Hi, for next winter I'd like a garden projector light that you stick in the lawn and that throws coloured snowflakes drifting slowly over the front of the house. The buyers are ordinary North American households who set it up themselves in a few minutes. It's cheap seasonal ware, and we plan on 100,000 a year. People should also be able to swap the snowflakes for other pictures at home, without disturbing anything else inside.

From 4 m away the show should cover at least 2 m of wall. The pictures have to be recognisable without the user focusing anything, and each should take a second or more to drift past. Keep the head within 110 mm across and 150 mm long so it doesn't dominate a flower bed. It should aim anywhere from 20 degrees below level to straight up, and stay put if something nudges the front rim with 5 N. People will lean on the head to push it into the soil, so allow 200 N downward, and 100 N from any side when somebody stumbles into it. Someone will also catch a foot in the cable: a 100 N pull mustn't reach the wiring.

It stays outside for weeks in rain, snow and sun, from hard frost to a 25 °C evening, so the light itself has to be IP64. It plugs into a normal two-blade household outlet, but only safe low voltage may run through the garden. Keep the light under 5 W, with at least 3 m of cable outside it.

**Design reasoning**

**What has to move**

The brief asks for pictures that drift, a slide that the owner can change, and a sealed head that runs on under 5 W. The first question is what turns.

I could turn the film in front of fixed lenses. Then the film sits on the shaft and has to come off it at every change. If the film stands still and the lenses turn, the slide can have an open slot that clears the shaft and pull out sideways. I choose the turning lenses.

For colour I could use one white LED behind a coloured film, but the film would absorb most of the light. Four LEDs, red, green, blue and white, each behind its own clear snowflake, waste much less. They stand round one motor shaft, which keeps the head slim.

Six lenses on a 31 mm circle pass over the four pictures. At 5 rpm a lens arrives every 60 / 5 / 6 = 2 s. Their openings are 12.2 mm wide and travel at about 8 mm/s, so each takes about 1.5 s to pass a point.

**Filling the wall**

The lens has a radius of 10.5 mm in acrylic of index 1.49, so its focal length is 10.5 / 0.49 = 21.4 mm. A 7 mm picture becomes 7 / 21.4 × 4 m = 1.3 m on the wall. On top of each other the four would merge, so the beams lean 8 degrees outward. LEDs, condensers, pictures and lenses lie on circles of 20.4, 22.6, 25 and 31 mm. Opposite pictures then stand about 1.2 m apart along the diagonals, so the show is about 0.7 × 1.2 + 1.3 = 2.1 m wide before the sweep widens it.

The user gets no focus ring. Instead the wheel's hub slides 1 mm either way on the flatted shaft. The line sets it with the lamp lit, and an M2 screw locks it.

**A stack that lines itself up**

Condenser, light mask and slide guide stand on one another on tubular feet. Spigots of 5.3 mm sit in 5.7 mm sockets, and four long screws pass through everything into pillars in the barrel. The pillars are off centre by 0.5 mm, so no plate fits the wrong way round. A sprung catch in the guide holds the slide against its end stop.

To reach the slide I could take off the front, but that opens the window seal and exposes the wheel. A hatch under the barrel leaves both alone. The slide's grip stands 4.2 mm out of the hatch collar, and four M2 screws hold the cover.

**Getting rid of 3.5 watts**

The LEDs and their current regulators take 4 × 0.21 A at 3.72 V = 3.1 W. With converter losses and 0.2 W for the motor, the head draws about 0.63 A at 6 V, or 3.8 W.

A cast metal head would shed this easily, but it costs more and needs painting. I keep a plastic head and put the LED board on a drawn aluminium cup. Its skirt runs along the barrel wall with a gap of 0.27 to 1.1 mm. Across that air the drop is about 3.5 W × 0.0007 m / (0.026 W/mK × 0.0071 m²) = 13 K. A flat disc would face the wall with only its 1.5 mm edge. I estimate 55 °C at cup and motor on a 25 °C evening. The motor stands off the cup on 5 mm nylon spacers.

**Standing up to a stumble**

A single arm would be the cheapest mount. The hardest case for it is a 100 N sideways push on the rim of an upright head, 197 mm above the foot. On the section through the screw hole of a 15 × 6 mm strip (section modulus 9.5 × 6² / 6 = 57 mm³) that is 100 × 197 / 57 = 346 MPa, hardly below the 355 MPa yield of S355. A U-shaped yoke takes half the moment on each side, which leaves 173 MPa. In a 2.66 mm strip even the yoke would begin to bend at 355 × 11.2 × 2 / 197 = 40 N. The 200 N push down, halved between the arms, is the easier case: 100 N × 13 mm / 90 mm³ = 14 MPa at the edge of the spike's flange. The bends have an inner radius of 9 mm, 1.5 times the thickness, so that the steel doesn't crack.

M5 socket screws clamp both the tilt and the pan, with lock washers because plastic settles. At about 1 kN each, the two pivots hold 2 × 0.2 × 1,000 N × 4.7 mm = 1.9 N·m. The nudge needs 5 N × 115 mm = 0.6 N·m, and the head's weight adds about 0.2.

The spike is 228 mm long, with four ribs, a barb against pulling out and a 44 mm flange that limits the depth.

**Keeping water out**

There are three openings, and each seal is squeezed against a hard stop so that the screwdriver does not decide the squeeze. The window sponge goes from 4 to 2.8 mm, the hatch gasket from 2 to 1.55, and the cord seal's flange from 4 to 3.2. The cord seal is moulded on the lead and also takes the strain, so a pull goes through its clamp plate into the barrel. Slack loops behind the motor keep the cores loose.

**Making 100,000**

At this volume moulds and press tools pay. Barrel, bezel and hatch cover are moulded in ASA, which stands sunlight. The spike is glass-filled nylon, the inner black parts are ABS, the condenser polycarbonate and the lens wheel acrylic.

The barrel's mould parts through the pivots, so the hatch lies along the pull. Its pillars are hollow to avoid sinks. Webs join their feet to the wall, because the slits there would leave knife edges on the core. The price is some thick sections that may sink a little.

Yoke, cup and cord clamp are pressed from sheet. Gaskets, thermal pad and film are die-cut. I buy the motor, toughened glass, screws, brass inserts, the lead with its plug and seal, and an approved 6 V, 1 A plug-in supply.

**Putting it together**

1. Heat-set the inserts. Stake the lens wheel on its disc, and the film and its cover in the carrier.
2. Screw board, pad, cup and spacers to the motor.
3. Seat the lead's seal in the rear wall and clamp it. Solder the lead to the board in front of the barrel, then lower the lamp onto the pillars.
4. Add condenser, mask and guide, and drive the four long screws.
5. Click in the slide, fit the wheel, focus and lock it.
6. Fit sponge, glass and bezel, then the hatch cover with its gasket.
7. Screw the yoke to the spike and the head into the yoke.

**Check against the brief**

- Volume: the processes suit 100,000 a year. Cost: not costed.
- Show at least 2 m wide at 4 m: met, about 2.1 m before the sweep widens it.
- Recognisable without focusing: to be tested. I expect 30 to 60 mm of blur on a 1.3 m picture. The film sits slightly inside the focal length, because the pictures lie beside the lens axes.
- A second or more per picture: met, each stays in view for about 1.5 s.
- Head within 110 × 150 mm: met, 95.2 mm across and 130 long with the cord's tail.
- Picture change: met, four small screws and a pull.
- Setup in a few minutes: to be tested with households. They push in the spike, aim, tighten and plug in, but the 4 mm hex key for the clamps isn't among the parts yet and must be packed.
- Aim from 20 degrees below level to straight up: met. The joint reaches 39.5 degrees down. At 20 the bezel's edge hangs 115 × sin 20° + 47.2 × cos 20° = 83.7 mm below the pivots, which stand 88 mm above the soil, or 85 if the flange is pressed in flush. With the spike fully in, the bezel meets the soil at about 23. On arms 19 mm shorter it would do so at about 11, but the longer arms add to the lever in a stumble.
- 5 N nudge: to be tested, as both clamps depend on screw force. At 1 kN a screw, tilt holds 1.9 N·m against 0.8, and pan about 1 against 0.6.
- 200 N down: missed in front of the pivots. When the push is over the pivots, the yoke holds at 14 MPa. The spike's neck sees only about 200 N / 90 mm² = 2 MPa, but its buckling has still to be worked out. More than about 1.9 N·m / 200 N = 10 mm off the tilt axis, the clamp slips and the head tilts. The pivot inserts' grip in the plastic is to be tested. A hand on the middle of the barrel presses well beyond those 10 mm, so the plain pivot faces must be made wider and get meshing teeth, to be worked out for 200 N × 115 mm = 23 N·m at the front rim. The arms must stand clear of the barrel by a tooth's height on each side and be drawn in by the screws, or the head could be neither fitted nor tilted. The tilt then moves in steps, and the yoke's foot, tipping over its edge 7.5 mm from the screw, pulls on the spike's insert with 200 N × 107.5 / 7.5 = 2.9 kN, which is to be tested.
- 100 N from any side: missed on the rim, where the clamps slip. The yoke holds by calculation: sideways on the rim of an upright head the push gives 100 × 197 / 2 / 57 = 173 MPa against 355. Whether the other 182 MPa cover the stress of drawing in the arms depends on the tooth's height, which must be chosen to suit. The spike's bending isn't shown: it needs a sum down the length of the ribs, with the soil's support. Sideways on the rim of a level head the push turns the pan, which holds about 1 N·m against 100 N × 115 mm = 11.5 N·m, and toothed pivots won't stop that. The yoke's foot and the spike's flange must therefore get meshing teeth as well, sized for those 11.5 N·m. From the front or back, a push on the rim makes the plain pivots slip at 1.9 N·m / 115 mm = 17 N, and the head tilts away and loses its aim. At the pivots such a push tips the yoke's foot over its edge and pulls on the spike's insert with 100 × 85 / 7.5 = 1.1 kN. With toothed pivots a push on the rim would pull with 100 × 200 / 7.5 = 2.7 kN. The insert's grip is what the test must show.
- 100 N cable pull: the clamp plate holds, with 50 N × 11 mm / 5 mm³ = 110 MPa beside its slot against a yield of about 190; the seal's grip on the lead is to be tested.
- IP64: to be tested. The hatch cover bows between its screws, which leaves about 16% squeeze there, and less after creep.
- Frost to 25 °C: to be tested. With low-gain transistors the LEDs start dimmer in the cold.
- Low voltage and household outlet: met, 6 V from the plug-in supply.
- Under 5 W: met, 3.8 W.
- 3 m of cable: met, 3.5 m outside the head.

Two more weak spots remain. The motor's radio noise is unmeasured, and the pan has no stop, so the cable can be wound round the spike by hand. Before release the noise must be measured and the pan given a stop.

I haven't drawn the toothed pivots, the toothed pan or its stop yet, so the model below still lacks them. I won't release it for tooling until it has them.

design.py (build123d, millimetres) builds the pieces and their assembly, and ends with product, the parts list, where each made piece names the folder of its shop programs. Its other words: bodies: what moves as one, the first standing still; joins: how the copies of a body hold; joints: a tree, each at 0 in the pose drawn; holds_by: the pair that keeps a setting, or hand, or load; stops: copies that meet at the end of a range; cables: drawn only; order: each copy with the way it comes from, and how far; show: about six seconds of the product at work; stands: false if it is held, hung or bolted down; mounted: what a wall, door or bench holds; yearly: how many are made in a year; spec: the ratings, loads, sizes and flows of such a product. Part 1 of 2:

FILE: design.py
"""Garden pattern projector: four LEDs light a slide, and a turning wheel of six lenses sweeps its pictures over a wall."""
import math

from build123d import *


# Spike and yoke
SPIKE_L, SPIKE_TURN = 228, 30
DISC_D, DISC_T = 44, 3
RIB_T, RIB_TOP_R, RIB_NECK_R, BARB_R, BARB_Z = 3.4, 17, 8, 13, 66
SPIKE_BOSS_D, SPIKE_BOSS_L = 15, 24
YOKE_T, YOKE_W, YOKE_HALF, YOKE_END_R, YOKE_BEND_R, YOKE_HOLE = 6, 15, 31.8, 9, 9, 5.5
PIVOT_H, TILT, TILT_DOWN = 85, 19, 39.5

# Brass heat-set inserts, by thread: across the knurl, moulded hole, length, depth of the hole
INSERTS = {2: (3.6, 3.2, 4, 5), 5: (7.1, 6.4, 8, 10)}
INSERT_HOLE, INSERT_HOLE_L, KNURL_DRAWN = INSERTS[5][1], INSERTS[5][3], 0.04

# M5 washers: bore, outside, thickness
WASHER, LOCK_WASHER = (5.3, 10, 1), (5.1, 9.2, 1.2)  # ISO 7089, and DIN 127 B pressed flat

# Housing: z runs along the beam from the pivot, x is up, y is the pivot's axis
WALL, DRAFT = 2.3, 1
REAR_Z, SHOULDER_Z, FLANGE_Z, FLANGE_T = -8, 21, 106.5, 3
REAR_R, STEP_R, SHOULDER_R, BARREL_R, BEZEL_R = 30.3, 32.3, 34.7, 36.7, 47.5
FLOOR_Z = REAR_Z + WALL
PAD_D, PIVOT_BOSS = 12, 14
BEZEL_H, OPENING_R, BEZEL_SCREW_R, BEZEL_BOSS_D = 8.5, 30, 42, 6.2
GLASS_D, GLASS_T, SPONGE_T, SPONGE_FITTED = 77, 3, 4, 2.8
CLAMP_H, BEZEL_ROOM = SPONGE_FITTED + GLASS_T, BEZEL_H - WALL
HATCH_Z, HATCH_SEAT, HATCH_L, HATCH_W, COVER_EDGE, COVER_CROWN = 84.5, 38, 34, 39.5, 4.5, 6.3
HATCH_SCREWS = [(x, y) for x in (-13.5, 13.5) for y in (-16, 16)]
HATCH_RIM, HATCH_SKIRT, COVER_WALL, GASKET_T, GASKET_FITTED = 3.6, 1.3, 1.6, 2, 1.55
GASKET_OUT, GASKET_IN = 1.5, 4.6  # from the hatch's edge

# Twin lead, 2 x 24 AWG
CORE_D, CORES = 1.6, [(0, -0.75), (0, 0.75)]

# Cord entry
ENTRY_X, SEAL_T, SEAL_FITTED, SEAL_TAIL_D, SEAL_TAIL_L, SEAL_SHANK_L = 17, 4, 3.2, 5, 7, 4
SEAL_FLANGE, SEAL_SHANK, SEAL_ROOM = (12, 9), (7.6, 4.6), 1.6
CORD_SCREWS, CORD_BOSS_D, CORD_BOSS_L, CORD_CLAMP_T = [(0, -11), (0, 11)], 6.2, 10.5, 1.9
SCREW_PILOT, SCREW_HOLE = 2.3, 3.3  # for ST2.9 tapping screws

# Projection unit
POSTS = [(x, y) for x in (-12.5, 11.5) for y in (-20, 20)]  # off centre, so that no plate fits the wrong way round
PILLAR_D, PILLAR_CORE_D, PILLAR_PILOT_L = 7.6, 4.6, 9.5
WEBS, WEB_DRAFT = [(8.2, 20)] * 2 + [(7, 14)] * 2, 6  # width and height of the web at each pillar's foot
POST_D, SPIGOT_D, SPIGOT_L, SOCKET_D = 8, 5.3, 0.8, 5.7  # the play takes up the plates' unlike shrinkage
EARS, SPACER_D, SPACER_L = [(0, -19.5), (0, 19.5)], 6, 5
SHAFT_D, SHAFT_FLAT, SHAFT_L, SHAFT_FLAT_L, SHAFT_HOLE = 5, 4, 45, 15, 7
GEARBOX_L, CAN_L = 17, 12.5
SINK_T, SINK_R, SINK_H, SINK_BEND_R = 1.52, 32.2, 40, 3.2
PAD_W, PAD_L, PAD_T, BOARD_T, BOARD_D = 35, 50, 0.5, 1, 62
LEADS, LEAD_HOLE = [(22, -7), (-22, 0)], 8
CORD_PADS, MOTOR_PADS = [[(x, y - 2.1), (x, y + 2.1)] for x, y in LEADS]
# Each beam leans 8 degrees outward through these four circles, so that the pictures stand apart on the wall
LED_CIRCLE, CONDENSER_CIRCLE, IMAGE_CIRCLE, LENS_CIRCLE = 10.2, 11.3, 12.5, 15.5
IMAGE_D, LENS_D, LENSES, INDEX = 7, 13, 6, 1.49
CONDENSER_GAP, CONDENSER_T, CONDENSER_D, CONDENSER_R, MASK_GAP, PLATE_T = 6.4, 1.6, 11, 6, 5.3, 2
SLIDE_HALF, SLIDE_FLOOR, FILM_T, SLIDE_T, SLIDE_RIM, SLIDE_KEY, SLIDE_PLAY = 15.3, 1.2, 0.2, 3.2, 1.3, 3, 0.25
SLIDE_GRIP_X, SLIDE_GRIP_W, SLIDE_NOSE, SLIDE_COVER_T = -HATCH_SEAT - 4.2, 12, 0.5, 1.2
PEGS, PEG_D, PEG_HOLE, STAKE_D, STAKE_H, STAKE_STOCK = [(0, -9), (0, 9)], 3, 3.3, 4.8, 0.8, 0.65
LEAF_PLAY, GATE_ROOM = 0.3, 0.7  # from film and cover to the carrier's rim, and from the cover's gated edge
RAIL_T, GUIDE_MOUTH_X, FLARE, BAFFLE_H, BAFFLE_T = 2, -25, 3, 11, 1.6
GUIDE_HALF, GUIDE_GAP = SLIDE_HALF + SLIDE_PLAY + RAIL_T, SLIDE_T + SLIDE_PLAY
CATCH_X, CATCH_W, CATCH_L, CATCH_T, CATCH_SLOT, NUB_W, NUB_H, NUB_ANGLE = -16.6, 4.6, 14.5, 1.6, 1.2, 3, 0.85, 26
WHEEL_D, WHEEL_T, DISC_WALL, LENS_R, THROW = 47, 1.5, 1.6, 10.5, 4000
HUB_D, HUB_L, HUB_BOSS, HUB_BOSS_W, HUB_PLAY, HUB_SCREW_Z, HUB_SCREW_L = 9, 10, 6, 7, 0.05, -6.5, 6
WHEEL_PEGS = PolarLocations(8, 3).local_locations
LENS_SAG = (LENS_D / 2) ** 2 / (2 * LENS_R)  # a parabola: its weaker rim offsets the curved field of the slanting beams
FIELD_SAG = 0.7  # the pictures lie beside the lenses' axes, where the focus is shorter
FOCUS = round(1 / ((INDEX - 1) / LENS_R - 1 / THROW) - (WHEEL_T + LENS_SAG) / INDEX - FIELD_SAG, 1)  # from film to lenses; set to 1 either way on the shaft
SLIDE_Z = HATCH_Z - SLIDE_T / 2
GUIDE_Z = SLIDE_Z + GUIDE_GAP
WHEEL_Z = SLIDE_Z + SLIDE_FLOOR + FILM_T + FOCUS
MASK_Z = SLIDE_Z - PLATE_T
CONDENSER_Z = MASK_Z - MASK_GAP - CONDENSER_T
BOARD_Z = CONDENSER_Z - CONDENSER_GAP - BOARD_T
SINK_Z = BOARD_Z - PAD_T - SINK_T
MOTOR_Z = SINK_Z - SPACER_L

# Adapter, with NEMA 1-15 blades
ADAPTER_L, ADAPTER_W, ADAPTER_H, BLADE_PITCH, PLUG_L = 88, 37, 29, 12.7, 56

UP, DOWN = (Align.CENTER, Align.CENTER, Align.MIN), (Align.CENTER, Align.CENTER, Align.MAX)
HATCH = Plane((-HATCH_SEAT, 0, HATCH_Z), x_dir=(0, 0, 1), z_dir=(-1, 0, 0))
BEZEL_SCREWS = PolarLocations(BEZEL_SCREW_R, 4).local_locations
ENTRY = Plane((ENTRY_X, 0, REAR_Z))
HUB_SCREW = Plane((-HUB_BOSS, 0, HUB_SCREW_Z), x_dir=(0, 0, 1), z_dir=(-1, 0, 0))
SLOPE = math.tan(math.radians(DRAFT))


def corners(sketch, *points):
    """The vertices of a sketch that lie nearest to these points."""
    return [sketch.vertices().sort_by_distance((*p, 0))[0] for p in points]


def channels(radius):
    """The four beams' places on a circle."""
    return PolarLocations(radius, 4, 45, rotate=False)


def oblong(size, more=0):
    """A rounded section that follows the twin lead."""
    return SlotOverall(size[0] + more, size[1] + more, rotation=90)


def screw_corners(radius):
    """The hatch's four corners, from this radius round each screw outward."""
    with BuildSketch() as squares:
        with Locations(*[(x + math.copysign(3, x), y + math.copysign(3, y)) for x, y in HATCH_SCREWS]):
            RectangleRounded(2 * radius + 6, 2 * radius + 6, radius)
    return squares.sketch


def hatch_outline(inset):
    """The hatch's edge, set in, which passes inside the screws."""
    with BuildSketch() as outline:
        Rectangle(HATCH_L - 2 * inset, HATCH_W - 2 * inset)
        add(screw_corners(inset + 1), mode=Mode.SUBTRACT)
    return outline.sketch


def barrel_bore():
    """The section of the room inside the barrel, in r and z."""
    with BuildSketch() as bore:
        ledge = (STEP_R - WALL, SHOULDER_Z + WALL), (SHOULDER_R - WALL, SHOULDER_Z + WALL)
        Polygon((0, FLOOR_Z), (REAR_R - WALL, FLOOR_Z), *ledge, (BARREL_R - WALL, FLANGE_Z), (0, FLANGE_Z), align=None)
        fillet(corners(bore, (REAR_R, FLOOR_Z), *ledge), 1)
    return bore.sketch


def pillar_core(more=0):
    """The hollow of a pillar, which ends under the screw's pilot hole."""
    length, tip = SINK_Z - PILLAR_PILOT_L - WALL - REAR_Z + more, PILLAR_CORE_D / 2 + more
    with BuildPart() as core:
        with Locations((0, 0, REAR_Z)):
            Cone(tip + length * SLOPE, tip, length, align=UP)
    return core.part


def barrel_room():
    """The room inside the barrel, less the webs that join the pillars' feet fully to the wall."""
    with BuildPart() as room:
        with BuildSketch(Plane.XZ):
            add(barrel_bore())
        revolve(axis=Axis.Z)
        for (x, y), size in zip(POSTS, WEBS):
            with BuildSketch(Plane((x, y, FLOOR_Z), x_dir=(-y, x, 0), z_dir=(x, y, 0))):
                Trapezoid(*size, 90 - WEB_DRAFT, align=(Align.CENTER, Align.MIN))
            extrude(amount=PILLAR_D, mode=Mode.SUBTRACT)
    return room.part


def make_barrel():
    back = FLANGE_Z - FLANGE_T
    with BuildPart() as barrel:
        with BuildSketch(Plane.XZ) as side:
            Polygon((0, REAR_Z), (REAR_R, REAR_Z), (STEP_R, SHOULDER_Z - 0.5), (SHOULDER_R, SHOULDER_Z), (BARREL_R, back - 0.4),
                    (BEZEL_R, back), (BEZEL_R, FLANGE_Z), (0, FLANGE_Z), align=None)
            fillet(corners(side, (REAR_R, REAR_Z), (SHOULDER_R, SHOULDER_Z)), 2)
            fillet(corners(side, (BEZEL_R, back)), 1)
            fillet(corners(side, (BARREL_R, back), (BEZEL_R, FLANGE_Z)), 0.5)
        revolve(axis=Axis.Z)
        with BuildSketch(Plane.YZ):  # the parting line down each side
            Polygon((-SHOULDER_R - 0.2, SHOULDER_Z + 3), (SHOULDER_R + 0.2, SHOULDER_Z + 3), (BARREL_R + 0.15, back), (-BARREL_R - 0.15, back), align=None)
            with Locations((0, back + 1)):
                Rectangle(2 * BEZEL_R + 0.2, FLANGE_T - 1.5, align=(Align.CENTER, Align.MIN))
        extrude(amount=0.25, both=True)
        with BuildSketch(HATCH):  # the hatch's collar
            RectangleRounded(HATCH_L, HATCH_W, 2)
        extrude(amount=-10, taper=-DRAFT)
        with BuildSketch(Plane.XY.offset(HATCH_Z)):  # its long sides blend into the barrel
            with BuildLine():
                blend = RadiusArc((4 - HATCH_SEAT, HATCH_W / 2), (11 - HATCH_SEAT, HATCH_W / 2 + 3.5), -10)
                Polyline(blend @ 1, (11 - HATCH_SEAT, HATCH_W / 2 - 1), blend @ 0)
            make_face()
            mirror(about=Plane.XZ)
        extrude(amount=HATCH_L / 2 - 2.2, both=True)
        with BuildSketch(Plane.XZ):  # flat pads for the yoke
            Circle(PAD_D / 2)
        extrude(amount=YOKE_HALF, both=True)
        add(barrel_room(), mode=Mode.SUBTRACT)
        with BuildSketch(HATCH):
            add(hatch_outline(HATCH_RIM))
        extrude(amount=-11, taper=DRAFT, mode=Mode.SUBTRACT)
        with Locations(HATCH):
            with Locations(*HATCH_SCREWS):
                Hole(INSERTS[2][1] / 2, INSERTS[2][3])
        with BuildSketch(Plane.XZ):  # the glass's fence and the bezel's bosses
            with Locations((GLASS_D / 2 + 0.6, FLANGE_Z)):
                Trapezoid(1.5, CLAMP_H - 0.5, 90 - DRAFT, align=Align.MIN)
        revolve(axis=Axis.Z)
        with Locations(Pos(0, 0, FLANGE_Z)), Locations(*BEZEL_SCREWS):
            Cone(BEZEL_BOSS_D / 2, BEZEL_BOSS_D / 2 - 0.1, BEZEL_ROOM, align=UP)
            Cylinder(SCREW_PILOT / 2, BEZEL_ROOM, align=UP, mode=Mode.SUBTRACT)
            Hole(SCREW_PILOT / 2, FLANGE_T - 1.2)
        with BuildSketch(Plane.XY.offset(FLOOR_Z)):  # bosses for the pivots' inserts, tied to the pillars
            with PolarLocations(YOKE_HALF - 7.2, 2, 90):
                RectangleRounded(9.6, PIVOT_BOSS, 1)
                with Locations((-3.6, 0)):
                    Rectangle(2, PIVOT_BOSS + PILLAR_D)
        extrude(amount=PIVOT_BOSS / 2 - FLOOR_Z, taper=DRAFT)
        with BuildSketch(Plane.XY.offset(REAR_Z)):  # cored out from behind
            with PolarLocations(YOKE_HALF - 7.8, 2, 90):
                RectangleRounded(4.6, PIVOT_BOSS - 2 * WALL, 1)
        extrude(amount=WALL, mode=Mode.SUBTRACT)
        with Locations(Plane.XZ.offset(YOKE_HALF), Plane.XZ.offset(-YOKE_HALF)):
            Hole(INSERT_HOLE / 2, INSERT_HOLE_L)
        with Locations(*POSTS):  # pillars for the projection unit, cored out from behind
            with Locations((0, 0, FLOOR_Z)):
                Cone(PILLAR_D / 2 + (SINK_Z - FLOOR_Z) * SLOPE, PILLAR_D / 2, SINK_Z - FLOOR_Z, align=UP)
            add(pillar_core(), mode=Mode.SUBTRACT)
            with Locations((0, 0, SINK_Z)):
                Cone(SCREW_PILOT / 2 - 0.07, SCREW_PILOT / 2 + 0.03, PILLAR_PILOT_L, align=DOWN, mode=Mode.SUBTRACT)
        with BuildSketch(ENTRY.offset(WALL)):  # seat for the cord seal, and blind bosses for its clamp
            oblong(SEAL_FLANGE, SEAL_ROOM + 2 * WALL)
        extrude(amount=SEAL_FITTED, taper=DRAFT)
        with Locations(ENTRY), Locations(*CORD_SCREWS):
            Cone(CORD_BOSS_D / 2 + 0.2, CORD_BOSS_D / 2, CORD_BOSS_L, align=UP)
            Cylinder(SCREW_PILOT / 2, CORD_BOSS_L - 2, align=UP, mode=Mode.SUBTRACT)
        for size, more, depth in ((SEAL_FLANGE, SEAL_ROOM, SEAL_FITTED), (SEAL_SHANK, 0.6, SEAL_FITTED + WALL)):
            with BuildSketch(ENTRY):
                oblong(size, more)
            extrude(amount=depth, taper=DRAFT, mode=Mode.SUBTRACT)
    return barrel.part


def make_bezel():
    with BuildPart() as bezel:
        with BuildSketch(Plane.XZ) as side:
            Polygon((BEZEL_R, 0), (BEZEL_R - 0.3, BEZEL_H), (OPENING_R + 0.2, BEZEL_H), (OPENING_R, CLAMP_H), (OPENING_R + 6, CLAMP_H),
                    (OPENING_R + 8, BEZEL_ROOM), (BEZEL_R - WALL + 0.2, BEZEL_ROOM), (BEZEL_R - WALL + 0.4, 0), align=None)
            fillet(corners(side, (BEZEL_R, BEZEL_H)), 1)
            fillet(corners(side, (OPENING_R, BEZEL_H), (BEZEL_R - WALL, BEZEL_ROOM)), 0.4)
        revolve(axis=Axis.Z)
        with Locations(Pos(0, 0, BEZEL_H)), Locations(*BEZEL_SCREWS):
            CounterSinkHole(1.6, 3.25, counter_sink_angle=90)
    return bezel.part


def make_ring(inner_d, outer_d, thickness):
    with BuildPart() as ring:
        Cylinder(outer_d / 2, thickness, align=UP)
        Hole(inner_d / 2)
    return ring.part


def make_window():
    with BuildPart() as window:
        Cylinder(GLASS_D / 2, GLASS_T, align=UP)
        chamfer(window.edges().filter_by(GeomType.CIRCLE), 0.3)
    return window.part


def make_window_gasket():  # soft enough for the bezel to squeeze it between its screws
    return make_ring(2 * OPENING_R + 3, GLASS_D, SPONGE_T)


def cover_crown():
    """The room under the cover's curved face."""
    with BuildPart() as room:
        with BuildSketch(Plane.YZ):
            with BuildLine():
                crown = ThreePointArc((-HATCH_W / 2, COVER_EDGE), (0, COVER_CROWN), (HATCH_W / 2, COVER_EDGE))
                Polyline(crown @ 1, (HATCH_W / 2, -1), (-HATCH_W / 2, -1), crown @ 0)
            make_face()
        extrude(amount=HATCH_L, both=True)
    return room.part


def make_hatch_cover():
    with BuildPart() as hollow:
        with BuildSketch():
            add(hatch_outline(HATCH_RIM))
        extrude(amount=COVER_CROWN, taper=DRAFT)
        with Locations((0, 0, -COVER_WALL)):
            add(cover_crown(), mode=Mode.INTERSECT)
    with BuildPart() as cover:
        with BuildSketch():
            RectangleRounded(HATCH_L, HATCH_W, 2)
        extrude(amount=COVER_CROWN + 1, taper=DRAFT)
        add(cover_crown(), mode=Mode.INTERSECT)
        with BuildSketch(Plane.XY.offset(COVER_EDGE)):  # flats for the screw heads
            add(screw_corners(2.7))
        extrude(amount=COVER_CROWN - COVER_EDGE, taper=-3, mode=Mode.SUBTRACT)
        with Locations((0, -HATCH_W / 2, GASKET_FITTED), (0, HATCH_W / 2, GASKET_FITTED)):  # finger grips
            Box(21, 0.8, COVER_CROWN, align=UP, mode=Mode.SUBTRACT)
        with BuildSketch():  # the gasket's rebate
            add(hatch_outline(HATCH_SKIRT))
        extrude(amount=GASKET_FITTED, mode=Mode.SUBTRACT)
        add(hollow, mode=Mode.SUBTRACT)  # room for the slide's grip
        with Locations(*HATCH_SCREWS):
            Cone(1.2, 1.3, COVER_EDGE, align=UP, mode=Mode.SUBTRACT)
    return cover.part


def make_hatch_gasket():  # self-adhesive, so that it stays in the cover
    with BuildPart() as gasket:
        with BuildSketch():
            add(hatch_outline(GASKET_OUT))
            add(hatch_outline(GASKET_IN), mode=Mode.SUBTRACT)
        extrude(amount=GASKET_T)
    return gasket.part


def make_cord_clamp():  # its slot goes over the cord from the side
    with BuildPart() as clamp:
        with BuildSketch() as plate:
            with Locations((-2, 0)):
                RectangleRounded(18, 32, 4)
            Circle(SEAL_TAIL_D / 2 + 0.2, mode=Mode.SUBTRACT)
            Rectangle(18, 3.6, align=(Align.MIN, Align.CENTER), mode=Mode.SUBTRACT)
            fillet(plate.vertices().filter_by_position(Axis.Y, -2, 2).filter_by_position(Axis.X, 0, 18), 1)
            with Locations(*CORD_SCREWS):
                Circle(SCREW_HOLE / 2, mode=Mode.SUBTRACT)
        extrude(amount=CORD_CLAMP_T)
    return clamp.part


def stack_holes(post_hole=SCREW_HOLE):
    """The holes that heat sink, thermal pad and board have in common."""
    with BuildSketch() as holes:
        Circle(SHAFT_HOLE / 2)
        with Locations(*POSTS):
            Circle(post_hole / 2)
        with Locations(*EARS):
            Circle(SCREW_HOLE / 2)
    return holes.sketch


def sink_cup(inset=0):
    """The heat sink's outside, or what lies so far within it."""
    with BuildPart() as cup:
        with Locations((0, 0, SINK_T - inset)):
            Cylinder(SINK_R - inset, SINK_H - inset, align=DOWN)
        fillet(cup.edges().sort_by(Axis.Z)[-1], SINK_BEND_R + SINK_T - inset)
    return cup.part


def make_heat_sink():  # a drawn cup, whose skirt lies along the barrel's wall and passes the heat into it
    with BuildPart() as sink:
        add(sink_cup())
        add(sink_cup(SINK_T), mode=Mode.SUBTRACT)
        with BuildSketch():
            add(stack_holes())
            with Locations(*LEADS):
                Circle(LEAD_HOLE / 2)
        extrude(amount=SINK_T, mode=Mode.SUBTRACT)
    return sink.part


def make_thermal_pad():
    with BuildPart() as pad:
        with BuildSketch():
            RectangleRounded(PAD_W, PAD_L, 4)
            add(stack_holes(), mode=Mode.SUBTRACT)
        extrude(amount=PAD_T)
    return pad.part


def make_board():  # thin two-sided FR4, whose vias carry the LEDs' heat to the back
    with BuildPart() as board:
        with BuildSketch():
            Circle(BOARD_D / 2)
            add(stack_holes(SOCKET_D), mode=Mode.SUBTRACT)
        extrude(amount=BOARD_T)
    return board.part


def condenser_lens():
    with BuildPart() as cap:
        with Locations((0, 0, -math.sqrt(CONDENSER_R**2 - (CONDENSER_D / 2) ** 2))):
            Sphere(CONDENSER_R)
        split(bisect_by=Plane.XY)
    return cap.part


def projection_lens():
    with BuildPart() as cap:
        with BuildSketch(Plane.XZ):
            with BuildLine():
                parabola = Bezier((0, LENS_SAG), (LENS_D / 4, LENS_SAG), (LENS_D / 2, 0))
                Polyline(parabola @ 1, (0, 0), parabola @ 0)
            make_face()
        revolve(axis=Axis.Z)
    return cap.part

def stack_plate(thickness, feet, tongue=True, sockets=True):
    """A plate on z = 0 with a tongue toward the hatch. It stands on four tubular feet, whose spigots nest in the sockets of the plate below."""
    with BuildPart() as plate:
        with BuildSketch():
            low, high = Vector(POSTS[0]), Vector(POSTS[-1])
            with Locations((low + high) / 2):
                RectangleRounded(high.X - low.X + POST_D + 2, high.Y - low.Y + POST_D + 2, POST_D / 2 + 1)
            if tongue:
                with Locations(((GUIDE_HALF + GUIDE_MOUTH_X) / 2, 0)):
                    RectangleRounded(GUIDE_HALF - GUIDE_MOUTH_X, 2 * GUIDE_HALF, 0.8)
        extrude(amount=thickness)
        with Locations(*POSTS):
            Cone(POST_D / 2 - 0.08, POST_D / 2, feet, align=DOWN)
        fillet([hole.edge() for hole in plate.faces().filter_by(Axis.Z).group_by(Axis.Z)[1][0].inner_wires()], 0.4)
        with Locations(*POSTS):
            Cylinder(SPIGOT_D / 2, feet + SPIGOT_L, align=DOWN)
            Cone(SCREW_HOLE / 2, SCREW_HOLE / 2 - 0.1, feet + SPIGOT_L, align=DOWN, mode=Mode.SUBTRACT)
            Hole(SCREW_HOLE / 2 - 0.1)
            if sockets:
                with Locations((0, 0, thickness)):
                    Hole(SOCKET_D / 2, SPIGOT_L + 0.2)
        Hole(SHAFT_HOLE / 2)
    return plate.part

def funnel_half():
    """One lip of the slide's mouth, rising from the channel's face: a flare, then a wall that shuts the rest of the hatch."""
    with BuildPart() as lip:
        with BuildSketch(Plane.XZ):
            back, knee = BAFFLE_T - FLARE, FLARE + BAFFLE_T / 2
            with Locations((GUIDE_MOUTH_X, 0)):
                Polygon((0, 0), (PLATE_T, 0), (PLATE_T, PLATE_T), (back + knee - PLATE_T, PLATE_T), (back, knee), (back - 0.1, BAFFLE_H),
                        (0.1 - FLARE, BAFFLE_H), (-FLARE, FLARE), align=None)
        extrude(amount=GUIDE_HALF, both=True)
        with BuildSketch():
            Rectangle(4 * GUIDE_MOUTH_X, 2 * GUIDE_HALF - 2)
        extrude(amount=BAFFLE_H, taper=DRAFT, mode=Mode.INTERSECT)
    return lip.part


def make_condenser():
    with BuildPart() as condenser:
        add(stack_plate(CONDENSER_T, CONDENSER_GAP, tongue=False))
        with Locations(Pos(0, 0, CONDENSER_T)), channels(CONDENSER_CIRCLE):
            add(condenser_lens())
    return condenser.part


def make_light_mask():
    with BuildPart() as mask:
        add(stack_plate(PLATE_T, MASK_GAP))
        with Locations(Location((0, 0, PLATE_T), (180, 0, 0))):
            add(funnel_half())
        with BuildSketch():  # walls between the channels
            Circle(SHAFT_HOLE / 2 + 1.3)
            Rectangle(2 * SLIDE_HALF, 1.3)
            Rectangle(1.3, 2 * SLIDE_HALF)
            Circle(SHAFT_HOLE / 2, mode=Mode.SUBTRACT)
        extrude(amount=-3)
        with channels(IMAGE_CIRCLE):
            Hole(IMAGE_D / 2 + 0.8)
    return mask.part


def slide_outline(inset, tail):
    """The slide's edge, set in, from x = tail to its leading end, where one corner is cut off as a key."""
    half = SLIDE_HALF - inset
    with BuildSketch() as outline:
        key = SLIDE_KEY - 0.6 * inset
        Polygon((tail, -half), (half, -half), (half, half - key), (half - key, half), (tail, half), align=None)
        fillet(outline.vertices(), 0.8)
    return outline.sketch


def make_slide_guide():
    with BuildPart() as guide:
        add(stack_plate(PLATE_T, GUIDE_GAP, sockets=False))
        add(funnel_half())
        with BuildSketch(Plane((GUIDE_MOUTH_X, 0, BAFFLE_H))):  # a notch, through which a driver reaches the wheel's screw
            Rectangle(4 * FLARE, 5)
        extrude(amount=-BAFFLE_H / 2, taper=DRAFT, mode=Mode.SUBTRACT)
        with BuildSketch():  # rails and end stop
            with Locations(((GUIDE_HALF + GUIDE_MOUTH_X) / 2, 0)):
                RectangleRounded(GUIDE_HALF - GUIDE_MOUTH_X, 2 * GUIDE_HALF, 0.8)
        extrude(amount=-GUIDE_GAP, taper=DRAFT)
        with BuildSketch():  # the channel between them, with a lead-in
            with Locations((-SLIDE_PLAY, 0)):
                add(slide_outline(-SLIDE_PLAY, 2 * GUIDE_MOUTH_X))
            with Locations((GUIDE_MOUTH_X + 1.5, 0)):
                Trapezoid(2 * GUIDE_HALF - 1.5, 5, 76, rotation=-90)
        extrude(amount=-GUIDE_GAP, taper=-DRAFT, mode=Mode.SUBTRACT)
        with BuildSketch():  # the window, and the slot that frees the catch's arm
            RectangleRounded(2 * SLIDE_HALF - 4, 2 * SLIDE_HALF - 4, 4)
            with Locations((CATCH_X, CATCH_L)):
                RectangleRounded(CATCH_W + 2 * CATCH_SLOT, CATCH_L + NUB_W / 2 + CATCH_SLOT, 0.5, align=(Align.CENTER, Align.MAX))
                Rectangle(CATCH_W, CATCH_L + NUB_W / 2, align=(Align.CENTER, Align.MAX), mode=Mode.SUBTRACT)
        extrude(amount=PLATE_T, mode=Mode.SUBTRACT)
        with Locations((CATCH_X, CATCH_L, CATCH_T)):  # the arm is thinned, to let go at about 3 N
            Box(CATCH_W + CATCH_SLOT, CATCH_L + NUB_W / 2 + CATCH_SLOT / 2, PLATE_T, align=(Align.CENTER, Align.MAX, Align.MIN), mode=Mode.SUBTRACT)
        with BuildSketch(Plane.XZ):  # its nub clicks down behind the film's frame, and presses the slide on the mask and against the end stop
            with Locations((CATCH_X, 0)):
                Trapezoid(CATCH_W, NUB_H, NUB_ANGLE, rotation=180, align=(Align.CENTER, Align.MIN))
        extrude(amount=NUB_W / 2, both=True)
    return guide.part


def pegs(places, length, staked):
    """Pegs from z = 0, whose ends are melted flush into the countersinks of the piece that they hold."""
    with BuildPart() as studs:
        with Locations(*places):
            Cylinder(PEG_D / 2, length if staked else length + STAKE_STOCK, align=UP)
            if staked:
                with Locations((0, 0, length)):
                    Cone(STAKE_D / 2 - STAKE_H, STAKE_D / 2, STAKE_H, align=DOWN)
    return studs.part


def shaft_slot():
    with BuildSketch() as slot:
        SlotCenterPoint((SLIDE_HALF, 0), (0, 0), SHAFT_HOLE)
    return slot.sketch


def make_slide_carrier(staked=True):
    with BuildPart() as carrier:
        with BuildSketch():
            add(slide_outline(0, GUIDE_MOUTH_X))
            with Locations(((SLIDE_GRIP_X + GUIDE_MOUTH_X) / 2 + 2, 0)):
                RectangleRounded(GUIDE_MOUTH_X - SLIDE_GRIP_X + 4, SLIDE_GRIP_W, 2)
        extrude(amount=SLIDE_T)
        with Locations(*[Location((SLIDE_HALF, 0, z), (0, 45, 0)) for z in (0, SLIDE_T)]):  # the nose is chamfered
            Box(SLIDE_NOSE * math.sqrt(2), 2 * SLIDE_HALF, SLIDE_NOSE * math.sqrt(2), mode=Mode.SUBTRACT)
        with BuildSketch(Plane.XY.offset(SLIDE_FLOOR)):  # recesses for the film, for the catch and for a fingertip
            add(slide_outline(SLIDE_RIM, SLIDE_RIM - SLIDE_HALF))
            with Locations(((GUIDE_MOUTH_X + SLIDE_RIM - SLIDE_HALF) / 2, 0)):
                RectangleRounded(-GUIDE_MOUTH_X - SLIDE_HALF - SLIDE_RIM, 2 * (SLIDE_HALF - SLIDE_RIM), 0.8)
            with Locations(((SLIDE_GRIP_X + GUIDE_MOUTH_X + SLIDE_RIM) / 2, 0)):
                RectangleRounded(GUIDE_MOUTH_X - SLIDE_GRIP_X - SLIDE_RIM, SLIDE_GRIP_W - 2 * SLIDE_RIM, 0.8)
        extrude(amount=SLIDE_T, mode=Mode.SUBTRACT)
        add(pegs(PEGS, SLIDE_FLOOR + FILM_T + SLIDE_COVER_T, staked))
        with BuildSketch():
            add(shaft_slot())
            with channels(IMAGE_CIRCLE):
                Circle(IMAGE_D / 2)
        extrude(amount=SLIDE_T, mode=Mode.SUBTRACT)
    return carrier.part


def slide_leaf(thickness, tail_room=LEAF_PLAY):
    """A leaf that lies in the carrier's recess, on its pegs."""
    with BuildPart() as leaf:
        with BuildSketch():
            add(slide_outline(SLIDE_RIM + LEAF_PLAY, SLIDE_RIM + tail_room - SLIDE_HALF))
            add(shaft_slot(), mode=Mode.SUBTRACT)
            with Locations(*PEGS):
                Circle(PEG_HOLE / 2, mode=Mode.SUBTRACT)
        extrude(amount=thickness)
    return leaf.part


def make_film():  # printed black but for four clear snowflakes
    return slide_leaf(FILM_T)


def make_slide_cover():
    with BuildPart() as cover:
        add(slide_leaf(SLIDE_COVER_T, GATE_ROOM))
        with Locations(Pos(0, 0, SLIDE_COVER_T)), Locations(*PEGS):
            CounterSinkHole(PEG_HOLE / 2, STAKE_D / 2, counter_sink_angle=90)
        with channels(IMAGE_CIRCLE):
            Hole(IMAGE_D / 2)
    return cover.part


def d_shaft(play):
    with BuildSketch() as section:
        Circle(SHAFT_D / 2 + play)
        split(bisect_by=Plane.YZ.offset(SHAFT_D / 2 - SHAFT_FLAT - play))
    return section.sketch


def make_wheel_disc(staked=True):  # black, it stops the light between the lenses
    with BuildPart() as disc:
        Cylinder(WHEEL_D / 2, DISC_WALL, align=UP)
        with BuildSketch() as hub:  # the hub slides along the shaft to set the focus, and a screw on the flat locks it
            Circle(HUB_D / 2)
            Rectangle(HUB_BOSS - HUB_SCREW_Z * SLOPE, HUB_BOSS_W, align=(Align.MAX, Align.CENTER))
            fillet(hub.vertices().group_by(Axis.X)[0], 0.5)
        extrude(amount=-HUB_L, taper=DRAFT)
        with BuildSketch(Plane.XY.offset(DISC_WALL)):
            add(d_shaft(HUB_PLAY))
        extrude(amount=-DISC_WALL - HUB_L, taper=-DRAFT / 2, mode=Mode.SUBTRACT)
        with Locations(HUB_SCREW.offset(1)):
            Hole(INSERTS[2][1] / 2, HUB_BOSS + 1)
        with PolarLocations(LENS_CIRCLE, LENSES, 30):
            Cone(LENS_D / 2 - 0.4, LENS_D / 2 - 0.3, DISC_WALL, align=UP, mode=Mode.SUBTRACT)
        add(pegs(WHEEL_PEGS, DISC_WALL + WHEEL_T, staked))
    return disc.part


def make_lens_wheel():
    with BuildPart() as wheel:
        Cylinder(WHEEL_D / 2, WHEEL_T, align=UP)
        Hole(SHAFT_HOLE / 2)
        with Locations((0, 0, WHEEL_T)):
            with Locations(*WHEEL_PEGS):
                CounterSinkHole(PEG_HOLE / 2, STAKE_D / 2, counter_sink_angle=90)
            with PolarLocations(LENS_CIRCLE, LENSES, 30):
                add(projection_lens())
    return wheel.part


def make_yoke():
    with BuildPart() as yoke:
        with BuildSketch(Plane.YZ) as side:
            Rectangle(2 * (YOKE_HALF + YOKE_T), PIVOT_H + YOKE_END_R, align=(Align.CENTER, Align.MIN))
            fillet(side.vertices().group_by(Axis.Y)[0], YOKE_BEND_R + YOKE_T)
            with Locations((0, YOKE_T + PIVOT_H)):
                RectangleRounded(2 * YOKE_HALF, 2 * PIVOT_H, YOKE_BEND_R, mode=Mode.SUBTRACT)
        extrude(amount=YOKE_W / 2, both=True)
        with BuildSketch(Plane.XZ):  # rounded ends and pivot holes
            Rectangle(2 * YOKE_END_R, PIVOT_H, align=(Align.CENTER, Align.MIN))
            with Locations((0, PIVOT_H)):
                Circle(YOKE_END_R)
                Circle(YOKE_HOLE / 2, mode=Mode.SUBTRACT)
        extrude(amount=2 * YOKE_HALF, both=True, mode=Mode.INTERSECT)
        Hole(YOKE_HOLE / 2, YOKE_T)
    return yoke.part


def make_spike():
    under = SPIKE_L - DISC_T
    with BuildPart() as spike:
        with BuildSketch() as ribs:  # four ribs, thinner toward their edges
            for turn in (0, 90):
                Polygon((0, RIB_T / 2), (-20, RIB_T / 2 - 0.35), (-20, 0.35 - RIB_T / 2), (0, -RIB_T / 2), (20, 0.35 - RIB_T / 2),
                        (20, RIB_T / 2 - 0.35), align=None, rotation=turn)
            fillet(ribs.vertices().sort_by_distance((0, 0, 0))[:4], 1)
        extrude(amount=under)
        with BuildSketch(Plane.XZ):  # point, barb and taper
            Polygon((0, 0), (1, 0), (3, 6), (BARB_R, BARB_Z), (RIB_NECK_R, BARB_Z + 1), (RIB_TOP_R, under), (0, under), align=None)
        revolve(axis=Axis.Z, mode=Mode.INTERSECT)
        with BuildSketch(Plane.XZ) as side:  # boss and flange
            boss = SPIKE_BOSS_D / 2
            Polygon((0, SPIKE_L - SPIKE_BOSS_L - 1), (boss, SPIKE_L - SPIKE_BOSS_L), (boss, under - 0.6), (DISC_D / 2, under),
                    (DISC_D / 2, SPIKE_L), (0, SPIKE_L), align=None)
            fillet(side.vertices().filter_by_position(Axis.X, 1, DISC_D), 0.8)
        revolve(axis=Axis.Z)
        with Locations((0, 0, SPIKE_L)):
            Hole(INSERT_HOLE / 2, INSERT_HOLE_L)
            Cone(INSERT_HOLE / 2 - 0.4, INSERT_HOLE / 2 - 0.1, SPIKE_BOSS_L - 2.5, align=DOWN, mode=Mode.SUBTRACT)
    return spike.part


# Bought parts


def make_motor():  # its lugs take the two tapping screws
    with BuildPart() as motor:
        Cylinder(16, GEARBOX_L, align=DOWN)
        with BuildSketch():
            SlotCenterPoint((0, 0), EARS[0], 7)
        extrude(amount=-10)
        Cylinder(12.2, GEARBOX_L + CAN_L, align=DOWN)
        Cylinder(4, 2, align=UP)
        with Locations(*EARS):
            Hole(SCREW_PILOT / 2)
        Cylinder(SHAFT_D / 2 + 0.03, 16, mode=Mode.SUBTRACT)
        with Locations((-8, -4, -GEARBOX_L - CAN_L), (-8, 4, -GEARBOX_L - CAN_L)):  # solder tags
            Box(0.4, 2, 3, align=DOWN)
    return motor.part


def make_motor_shaft():
    with BuildPart() as shaft:
        with Locations((0, 0, -8)):
            Cylinder(SHAFT_D / 2, SHAFT_L + 8 - SHAFT_FLAT_L, align=UP)
        with BuildSketch(Plane.XY.offset(SHAFT_L)):
            add(d_shaft(0))
        extrude(amount=-SHAFT_FLAT_L)
    return shaft.part


def make_socket_screw():  # ISO 4762 M5 x 16
    with BuildPart() as screw:
        Cylinder(4.25, 5, align=UP)
        chamfer(screw.edges().sort_by(Axis.Z)[-1], 0.4)
        Cylinder(2.5, 16, align=DOWN)
        with BuildSketch(Plane.XY.offset(5)):
            RegularPolygon(2, 6, major_radius=False)
        extrude(amount=-2.75, mode=Mode.SUBTRACT)
    return screw.part


def make_cross_screw(d, length, head_d, head_h=0, point=0):
    """A cross-recessed screw: a pan head, or a countersunk one if it has no height; tapping screws have a point."""
    with BuildPart() as screw:
        with BuildSketch(Plane.XZ) as side:
            head = [(d / 2, 0), (head_d / 2, 0), (head_d / 2, head_h)] if head_h else [(d / 2, (d - head_d) / 2), (head_d / 2, 0)]
            Polygon((0, -length), (d / 10 if point else 0.38 * d, -length), (d / 2, (point or 0.12 * d) - length), *head, (0, head_h), align=None)
            if head_h:
                fillet(corners(side, (head_d / 2, head_h)), 0.55 * head_h)
        revolve(axis=Axis.Z)
        for plane in (Plane.XZ, Plane.YZ):
            with BuildSketch(plane):
                Polygon((-d / 2, head_h), (-d / 8, head_h - 0.45 * d), (d / 8, head_h - 0.45 * d), (d / 2, head_h), align=None)
            extrude(amount=d / 8, both=True, mode=Mode.SUBTRACT)
    return screw.part


def make_lock_washer():
    bore, outside, thickness = LOCK_WASHER
    with BuildPart() as washer:
        add(make_ring(bore, outside, thickness))
        with Locations(Location((outside / 2, 0, thickness / 2), (30, 0, 0))):
            Box(outside / 2, 0.3, 4 * thickness, mode=Mode.SUBTRACT)
    return washer.part


def make_insert(m):  # its knurl melts into the plastic round the hole; only the knurl's root is drawn
    knurl, hole, length, depth = INSERTS[m]
    with BuildPart() as insert:
        Cylinder(hole / 2 + KNURL_DRAWN, length, align=DOWN)
        chamfer(insert.edges().sort_by(Axis.Z)[0], 0.2)
        Hole(m / 2)
    return insert.part


def make_cord_seal():  # moulded on the lead, it seals and takes pull, push and twist
    with BuildPart() as seal:
        for size, length in ((SEAL_FLANGE, SEAL_T), (SEAL_SHANK, SEAL_T + SEAL_SHANK_L)):
            with BuildSketch():
                oblong(size)
            extrude(amount=length)
        Cone(SEAL_TAIL_D / 2 - 0.4, SEAL_TAIL_D / 2, SEAL_TAIL_L, align=DOWN)
        with Locations(*CORES):
            Hole(CORE_D / 2)
    return seal.part


def make_adapter():
    """Along x from the face with the blades."""
    with BuildPart() as case:
        for start, end, less in ((0, 16, 2), (16, 21, 0), (21, ADAPTER_L - 9, 1.2), (ADAPTER_L - 9, ADAPTER_L, 0)):
            with BuildSketch(Plane.YZ.offset(start)):
                RectangleRounded(ADAPTER_W - less, ADAPTER_H - less, 3)
            extrude(amount=end - start)
        fillet([e for face in case.faces().sort_by(Axis.X)[::len(case.faces()) - 1] for e in face.edges()], 1)
        with BuildSketch(Plane.XY.offset(ADAPTER_H / 2)):  # the label's recess
            with Locations((ADAPTER_L / 2 + 5, 0)):
                RectangleRounded(44, 25, 2)
        extrude(amount=-1, mode=Mode.SUBTRACT)
        with Locations((ADAPTER_L / 2, -ADAPTER_W / 2, 0), (ADAPTER_L / 2, ADAPTER_W / 2, 0)):  # the seam between its shells
            Box(ADAPTER_L, 2.6, 0.4, mode=Mode.SUBTRACT)
        with BuildSketch(Plane.YZ.offset(ADAPTER_L)):  # the threaded outlet
            Circle(6)
        extrude(amount=8)
    return case.part


def make_blade():  # NEMA 1-15
    with BuildPart() as blade:
        with BuildSketch(Plane.XZ) as side:
            Rectangle(16, 6.35, align=(Align.MAX, Align.CENTER))
            fillet(side.vertices().group_by(Axis.X)[0], 2)
            with Locations((-11.8, 0)):
                Circle(1.6, mode=Mode.SUBTRACT)
        extrude(amount=0.75, both=True)
    return blade.part


def make_cord_plug():
    with BuildPart() as plug:
        Cylinder(10.5, 22, align=UP)  # screw collar
        fillet(plug.edges().filter_by(GeomType.CIRCLE), 1.5)
        Cone(9, 3.5, PLUG_L, align=UP)
        for rib in range(5):
            with Locations((0, 0, 35 + 4.5 * rib)):
                Cylinder(7.6 - 0.5 * rib, 2.4)
        Hole(6, 9)
    return plug.part


YOKE = Pos(0, 0, SPIKE_L)
HEAD = YOKE * Pos(0, 0, PIVOT_H) * Rot(0, TILT - 90, 0)
COVER = HEAD * HATCH.location
ADAPTER = Pos(142, -173, ADAPTER_H / 2) * Rot(0, 0, 32)
PLUG = ADAPTER * Pos(ADAPTER_L, 0, 0) * Rot(0, 90, 0)
CLAMPS = [YOKE * Pos(0, 0, YOKE_T), *[HEAD * Rot(turn, 0, 0) * Pos(0, 0, YOKE_HALF + YOKE_T) for turn in (90, -90)]]  # the faces under the three M5 screws


def level(z, x=0, y=0):
    return HEAD * Pos(x, y, z)


ON_WASHER, ON_WASHERS = Pos(0, 0, WASHER[2]), Pos(0, 0, WASHER[2] + LOCK_WASHER[2])
WHEEL, CORD_CLAMP = level(WHEEL_Z - DISC_WALL), level(REAR_Z - CORD_CLAMP_T, ENTRY_X)
HUB_SEAT = WHEEL * HUB_SCREW.location


if __name__ == "__main__":
    insert, small_insert, spacer, blade = make_insert(5), make_insert(2), make_ring(3.2, SPACER_D, SPACER_L), make_blade()
    washer, lock_washer, socket_screw = make_ring(*WASHER), make_lock_washer(), make_socket_screw()
    bezel_screw, hatch_screw = make_cross_screw(2.9, 9.5, 6.3, point=2.3), make_cross_screw(2, 8, 4, 1.6)
    cord_screw, motor_screw, stack_screw = [make_cross_screw(2.9, length, 5.5, 2.4, 2.3) for length in (9.5, 16, 32)]

    assembly = Compound(children=[
        Rot(0, 0, SPIKE_TURN) * make_spike(),  # Spike-1
        YOKE * make_yoke(),  # Yoke-1
        *[place * Pos(0, 0, -YOKE_T) * insert for place in CLAMPS],  # Insert
        CLAMPS[0] * washer,  # Spike washer-1
        *[place * washer for place in CLAMPS[1:]],  # Pivot washer
        *[place * ON_WASHER * lock_washer for place in CLAMPS],  # Lock washer
        *[place * ON_WASHERS * socket_screw for place in CLAMPS],  # Clamp screw
        HEAD * make_barrel(),  # Barrel-1
        level(FLANGE_Z) * make_window_gasket(),  # Window gasket-1
        level(FLANGE_Z + SPONGE_FITTED) * make_window(),  # Window-1
        level(FLANGE_Z) * make_bezel(),  # Bezel-1
        *[level(FLANGE_Z + BEZEL_H - 0.1) * place * bezel_screw for place in BEZEL_SCREWS],  # Bezel screw
        *[COVER * Pos(x, y, 0) * small_insert for x, y in HATCH_SCREWS],  # Hatch insert
        COVER * Pos(0, 0, GASKET_FITTED - GASKET_T) * make_hatch_gasket(),  # Hatch gasket-1
        COVER * make_hatch_cover(),  # Hatch cover-1
        *[COVER * Pos(x, y, COVER_EDGE) * hatch_screw for x, y in HATCH_SCREWS],  # Hatch screw
        level(REAR_Z, ENTRY_X) * make_cord_seal(),  # Cord seal-1
        CORD_CLAMP * make_cord_clamp(),  # Cord clamp-1
        *[CORD_CLAMP * Pos(x, y, 0) * Rot(180, 0, 0) * cord_screw for x, y in CORD_SCREWS],  # Cord screw
        level(MOTOR_Z) * make_motor(),  # Motor-1
        level(MOTOR_Z) * make_motor_shaft(),  # Motor shaft-1
        *[level(MOTOR_Z, *ear) * spacer for ear in EARS],  # Motor spacer
        level(SINK_Z) * make_heat_sink(),  # Heat sink-1
        level(SINK_Z + SINK_T) * make_thermal_pad(),  # Thermal pad-1
        level(BOARD_Z) * make_board(),  # LED board-1
        *[level(BOARD_Z + BOARD_T, *ear) * motor_screw for ear in EARS],  # Motor screw
        level(CONDENSER_Z) * make_condenser(),  # Condenser-1
        level(MASK_Z) * make_light_mask(),  # Light mask-1
        level(GUIDE_Z) * make_slide_guide(),  # Slide guide-1
        *[level(GUIDE_Z + PLATE_T, *post) * stack_screw for post in POSTS],  # Stack screw
        level(SLIDE_Z) * make_slide_carrier(),  # Slide carrier-1
        level(SLIDE_Z + SLIDE_FLOOR) * make_film(),  # Film-1
        level(SLIDE_Z + SLIDE_FLOOR + FILM_T) * make_slide_cover(),  # Slide cover-1
        WHEEL * make_wheel_disc(),  # Wheel disc-1
        level(WHEEL_Z) * make_lens_wheel(),  # Lens wheel-1
        HUB_SEAT * small_insert,  # Wheel insert-1
        HUB_SEAT * Pos(0, 0, SHAFT_FLAT - SHAFT_D / 2 + HUB_SCREW_L - HUB_BOSS) * make_cross_screw(2, HUB_SCREW_L, 4, 1.6),  # Wheel screw-1
        ADAPTER * make_adapter(),  # Adapter-1
        *[ADAPTER * Pos(0, side * BLADE_PITCH / 2, 0) * blade for side in (-1, 1)],  # Adapter blade
        PLUG * make_cord_plug(),  # Cord plug-1
    ])


def spot(x, y, z, frame=HEAD):
    return [round(v, 3) for v in (frame * Pos(x, y, z)).position]


def way(x, y, z, frame=HEAD):
    return [round(v, 5) for v in (frame * Pos(x, y, z)).position - frame.position]


def copies(name, count):
    return [f"{name}-{n + 1}" for n in range(count)]


def made(name, material, finish, **more):
    return {name: {"folder": name.lower().replace(" ", "_"), "material": material, "finish": finish, **more}}

def thread(male, d, pitch, start, end, x=0, y=0):
    return {"male": male, "d": d, "pitch": pitch, "from": [x, y, start], "to": [x, y, end]}


def heat_set(m):
    knurl, hole, length, depth = INSERTS[m]
    return {"bought": f"knurled brass heat-set insert M{m} x {length}, {knurl} over the knurl, for a {hole} hole", "material": "brass", "finish": "brass",
            "threads": [thread(False, m, {2: 0.4, 5: 0.8}[m], 0, -length)]}


def put(names, source, travel):
    return {"put": names if isinstance(names, list) else [names], "from": source, "travel": travel}


def core(pad, aside):
    """One core of the twin lead, from its pad on the board to the plug; the cord's tail goes with the head."""
    inside = [(*pad, BOARD_Z, 0, -1), (*pad, SHOULDER_Z + 7, 0, -1), *[(x, y + aside, z, dx, dz) for x, y, z, dx, dz in CORD_SLACK]]
    through, across = [["head", spot(x, y, z), way(dx, 0, dz)] for x, y, z, dx, dz in inside], Vector(0, 1, 0)
    points = [*CORD_TAIL, *CORD_DROP, *CORD_HANK, *CORD_LOOPS, tuple(spot(0, 0, PLUG_L, PLUG))]
    ways = [Vector(after) - Vector(before) for before, after in zip(points[:1] + points, points[1:])] + [Vector(way(0, 0, -1, PLUG))]
    for point, along in zip(points, map(Vector.normalized, ways)):
        across = (across - along * across.dot(along)).normalized()
        through.append(["head" if point in CORD_TAIL else "spike", [round(v, 2) for v in Vector(point) + across * aside], [round(v, 3) for v in along]])
    return through


FRONT, BACK, BELOW, ABOVE = way(0, 0, 1), way(0, 0, -1), way(-1, 0, 0), [0, 0, 1]
TAG_Z = MOTOR_Z - GEARBOX_L - CAN_L - 3
# x, y, z and heading of two loops in the barrel, long enough for the lead to be threaded through the cup and soldered in front of the flange
CORD_SLACK = [(10, -8, 17, -1, 0), (-3, -9, 17, -1, 0), (-12, -9, 8, 0, -1), (-3, -8, -1, 1, 0), (6, -5, 8, 0, 1), (-3, 0, 16, -1, 0),
              (-12, 1, 14, -1, 0), (-20, 1, 6, 0, -1), (-10, 1, -2, 1, 0), (10, 0, 9, 1, 0),
              (ENTRY_X, 0, REAR_Z + SEAL_T + SEAL_SHANK_L, 0, -1), (ENTRY_X, 0, REAR_Z - SEAL_TAIL_L, 0, -1)]
CORD_TAIL = [(40, 7, 331), (57, 5, 336), (75, 2, 329), (87, 0, 312)]
CORD_DROP = [(100, 0, 264), (123, 0, 213), (156, 0, 159), (178, 0, 126), (179, 0, 104),
             (166, 0, 89), (145, 0, 78), (140, 0, 57), (148, 0, 36), (165, -25, 18)]
CORD_HANK = [p for k in range(4) for p in [
    (196 - 5 * k, -38 + 6 * k, 4 + 2 * k), (140 - 3 * k, -76 + 6 * k, 2 + 3 * k), (84 + 3 * k, -114 + 7 * k, 2 + 3 * k), (100 + 5 * k, -48 - 2 * k, 3 + 3 * k),
    (140 + 6 * k, 26 - 4 * k, 6 + 3 * k), (156 + 6 * k, 14 - 4 * k, 6 + 3 * k), (120 + 3 * k, -46 - 3 * k, 6 + 3 * k), (100 + 3 * k, -96 + 5 * k, 6 + 3 * k),
    (140 - 2 * k, -58 + 5 * k, 6 + 3 * k), (188 - 5 * k, -20 + 5 * k, 8 + 2 * k)]]
CORD_LOOPS = [(185, 20, 10), (168, 62, 10), (130, 31, 10), (86, -42, 2), (74, -92, 2), (92, -104, 5), (88, -42, 5), (80, -3, 3), (90, 33, 6),
              (128, 46, 14), (153, 18, 18), (125, -8, 16), (98, -18, 12), (88, -5, 10), (118, 4, 12), (166, 36, 26), (179, 40, 36), (176, 18, 22),
              (175, -38, 14), (198, -50, 3), (233, -38, 6), (271, -28, 10), (300, -18, 6), (256, -22, 10), (236, -19, 20), (230, -27, 3),
              (271, -20, 5), (310, -16, 14), (321, -36, 14), (310, -58, 14)]
MOTOR = f"gear motor 32 mm, 6 V DC, 5 rpm, 0.2 W, {SHAFT_D} mm D shaft {SHAFT_L} long"
SUPPLY = "plug-in power supply 110-240 V to 6 V, 1 A, 6 W, NEMA 1-15, class 2, IP44, with fuse and overload protection"

product = {
    "name": "Garden pattern projector on a spike",
    "yearly": 100000,
    "pieces": {
        **made("Barrel", "ASA", "black plastic"),
        **made("Bezel", "ASA", "black plastic"),
        **made("Hatch cover", "ASA", "black plastic"),
        **made("Spike", "PA6-GF30", "black plastic"),
        **made("Yoke", "structural steel S355", "black paint"),
        **made("Window gasket", "foam", "grey rubber"),  # closed-cell silicone sponge
        **made("Hatch gasket", "rubber EPDM", "black rubber"),
        **made("Cord clamp", "aluminium 5052-H32", "black anodised aluminium"),
        **made("Heat sink", "aluminium 3003-H14", "aluminium"),
        **made("Thermal pad", "silicone", "grey rubber"),  # ceramic-filled, 1.5 W/mK
        **made("LED board", "FR4", "white plastic"),
        **made("Condenser", "PC", "clear"),
        **made("Light mask", "ABS", "black plastic"),
        **made("Slide guide", "ABS", "black plastic"),
        **made("Slide carrier", "ABS", "black plastic", set=True),
        **made("Film", "PET", "clear"),
        **made("Slide cover", "ABS", "black plastic"),
        **made("Wheel disc", "ABS", "black plastic", set=True),
        **made("Lens wheel", "acrylic", "clear"),
        "Window": {"bought": f"toughened glass disc {GLASS_D} x {GLASS_T}", "material": "glass", "finish": "clear", "grams": 35},
        "Motor": {"bought": MOTOR, "material": "acetal (POM)", "finish": "white plastic", "grams": 32},
        "Motor shaft": {"bought": MOTOR, "material": "steel", "finish": "steel", "grams": 7},
        "Motor spacer": {"bought": "round spacer M3 x 5, bore 3.2, outside 6, nylon", "material": "pa6", "finish": "natural white nylon", "grams": 0.1},
        "Insert": heat_set(5),
        "Hatch insert": heat_set(2),
        "Wheel insert": heat_set(2),
        "Spike washer": {"bought": "ISO7089 M5", "material": "stainless steel 304", "finish": "stainless steel"},
        "Pivot washer": {"bought": "ISO7089 M5", "material": "stainless steel 304", "finish": "blackened steel"},
        "Lock washer": {"bought": "spring lock washer M5, DIN 127 B, 5.1 x 9.2 x 1.2", "material": "stainless steel 304", "finish": "blackened steel", "grams": 0.4},
        "Clamp screw": {"bought": "ISO4762 M5x16", "material": "stainless steel 304", "finish": "blackened steel"},
        "Bezel screw": {"bought": "countersunk tapping screw ISO 7050 ST2.9 x 9.5", "material": "stainless steel 304", "finish": "blackened steel", "grams": 0.4,
                        "threads": [thread(True, 2.9, -1.1, -1.7, -9.5)]},
        "Hatch screw": {"bought": "ISO7045 M2x8", "material": "stainless steel 304", "finish": "stainless steel"},
        "Cord screw": {"bought": "TAPPING 2.9x9.5", "material": "stainless steel 304", "finish": "blackened steel"},
        "Motor screw": {"bought": "TAPPING 2.9x16"},
        "Stack screw": {"bought": "TAPPING 2.9x32"},
        "Wheel screw": {"bought": f"ISO7045 M2x{HUB_SCREW_L}"},
        "Cord seal": {"bought": "sealing strain relief, moulded on the twin lead 200 from its end", "material": "TPU", "finish": "black rubber", "grams": 0.6},
        "Adapter": {"bought": SUPPLY, "material": "black plastic", "finish": "black plastic", "grams": 70,
                    "threads": [{"male": True, "d": 12, "pitch": 1.5, "from": [ADAPTER_L, 0, 0], "to": [ADAPTER_L + 8, 0, 0]}]},
        "Adapter blade": {"bought": SUPPLY, "material": "brass, nickel plated", "finish": "nickel", "grams": 1},
        # plug, cord and seal are one bought lead, and the plug has the cord's weight too
        "Cord plug": {"bought": "two-pole DC plug with screw collar, moulded on 3.7 m of twin lead 2 x 24 AWG", "material": "PVC", "finish": "black plastic", "grams": 45,
                      "threads": [thread(False, 12, 1.5, 0, 9)]},
    },
    "bodies": {
        "spike": ["Spike-1"],
        "yoke": ["Yoke-1"],
        "head": ["Barrel-1", "Insert-2", "Insert-3", *copies("Pivot washer", 2), "Lock washer-2", "Lock washer-3", "Clamp screw-2", "Clamp screw-3",
                 "Window gasket-1", "Window-1", "Bezel-1", *copies("Bezel screw", 4), *copies("Hatch insert", 4), "Hatch gasket-1", "Hatch cover-1",
                 *copies("Hatch screw", 4), "Cord seal-1", "Cord clamp-1", *copies("Cord screw", 2), "Motor-1", *copies("Motor spacer", 2), "Heat sink-1",
                 "Thermal pad-1", "LED board-1", *copies("Motor screw", 2), "Condenser-1", "Light mask-1", "Slide guide-1", *copies("Stack screw", 4),
                 "Slide carrier-1", "Film-1", "Slide cover-1"],
        "wheel": ["Motor shaft-1", "Wheel disc-1", "Lens wheel-1", "Wheel insert-1", "Wheel screw-1"],
    },
    "joins": [["Insert-1", "Spike-1", "press"], ["Wheel insert-1", "Wheel disc-1", "press"],  # the inserts are pressed in hot
              *[[name, "Barrel-1", "press"] for name in ("Insert-2", "Insert-3", *copies("Hatch insert", 4))],
              ["Slide carrier-1", "Slide cover-1", "stake"], ["Wheel disc-1", "Lens wheel-1", "stake"],
              ["Slide carrier-1", "Slide guide-1", "snap"], ["Hatch gasket-1", "Hatch cover-1", "glue"]],
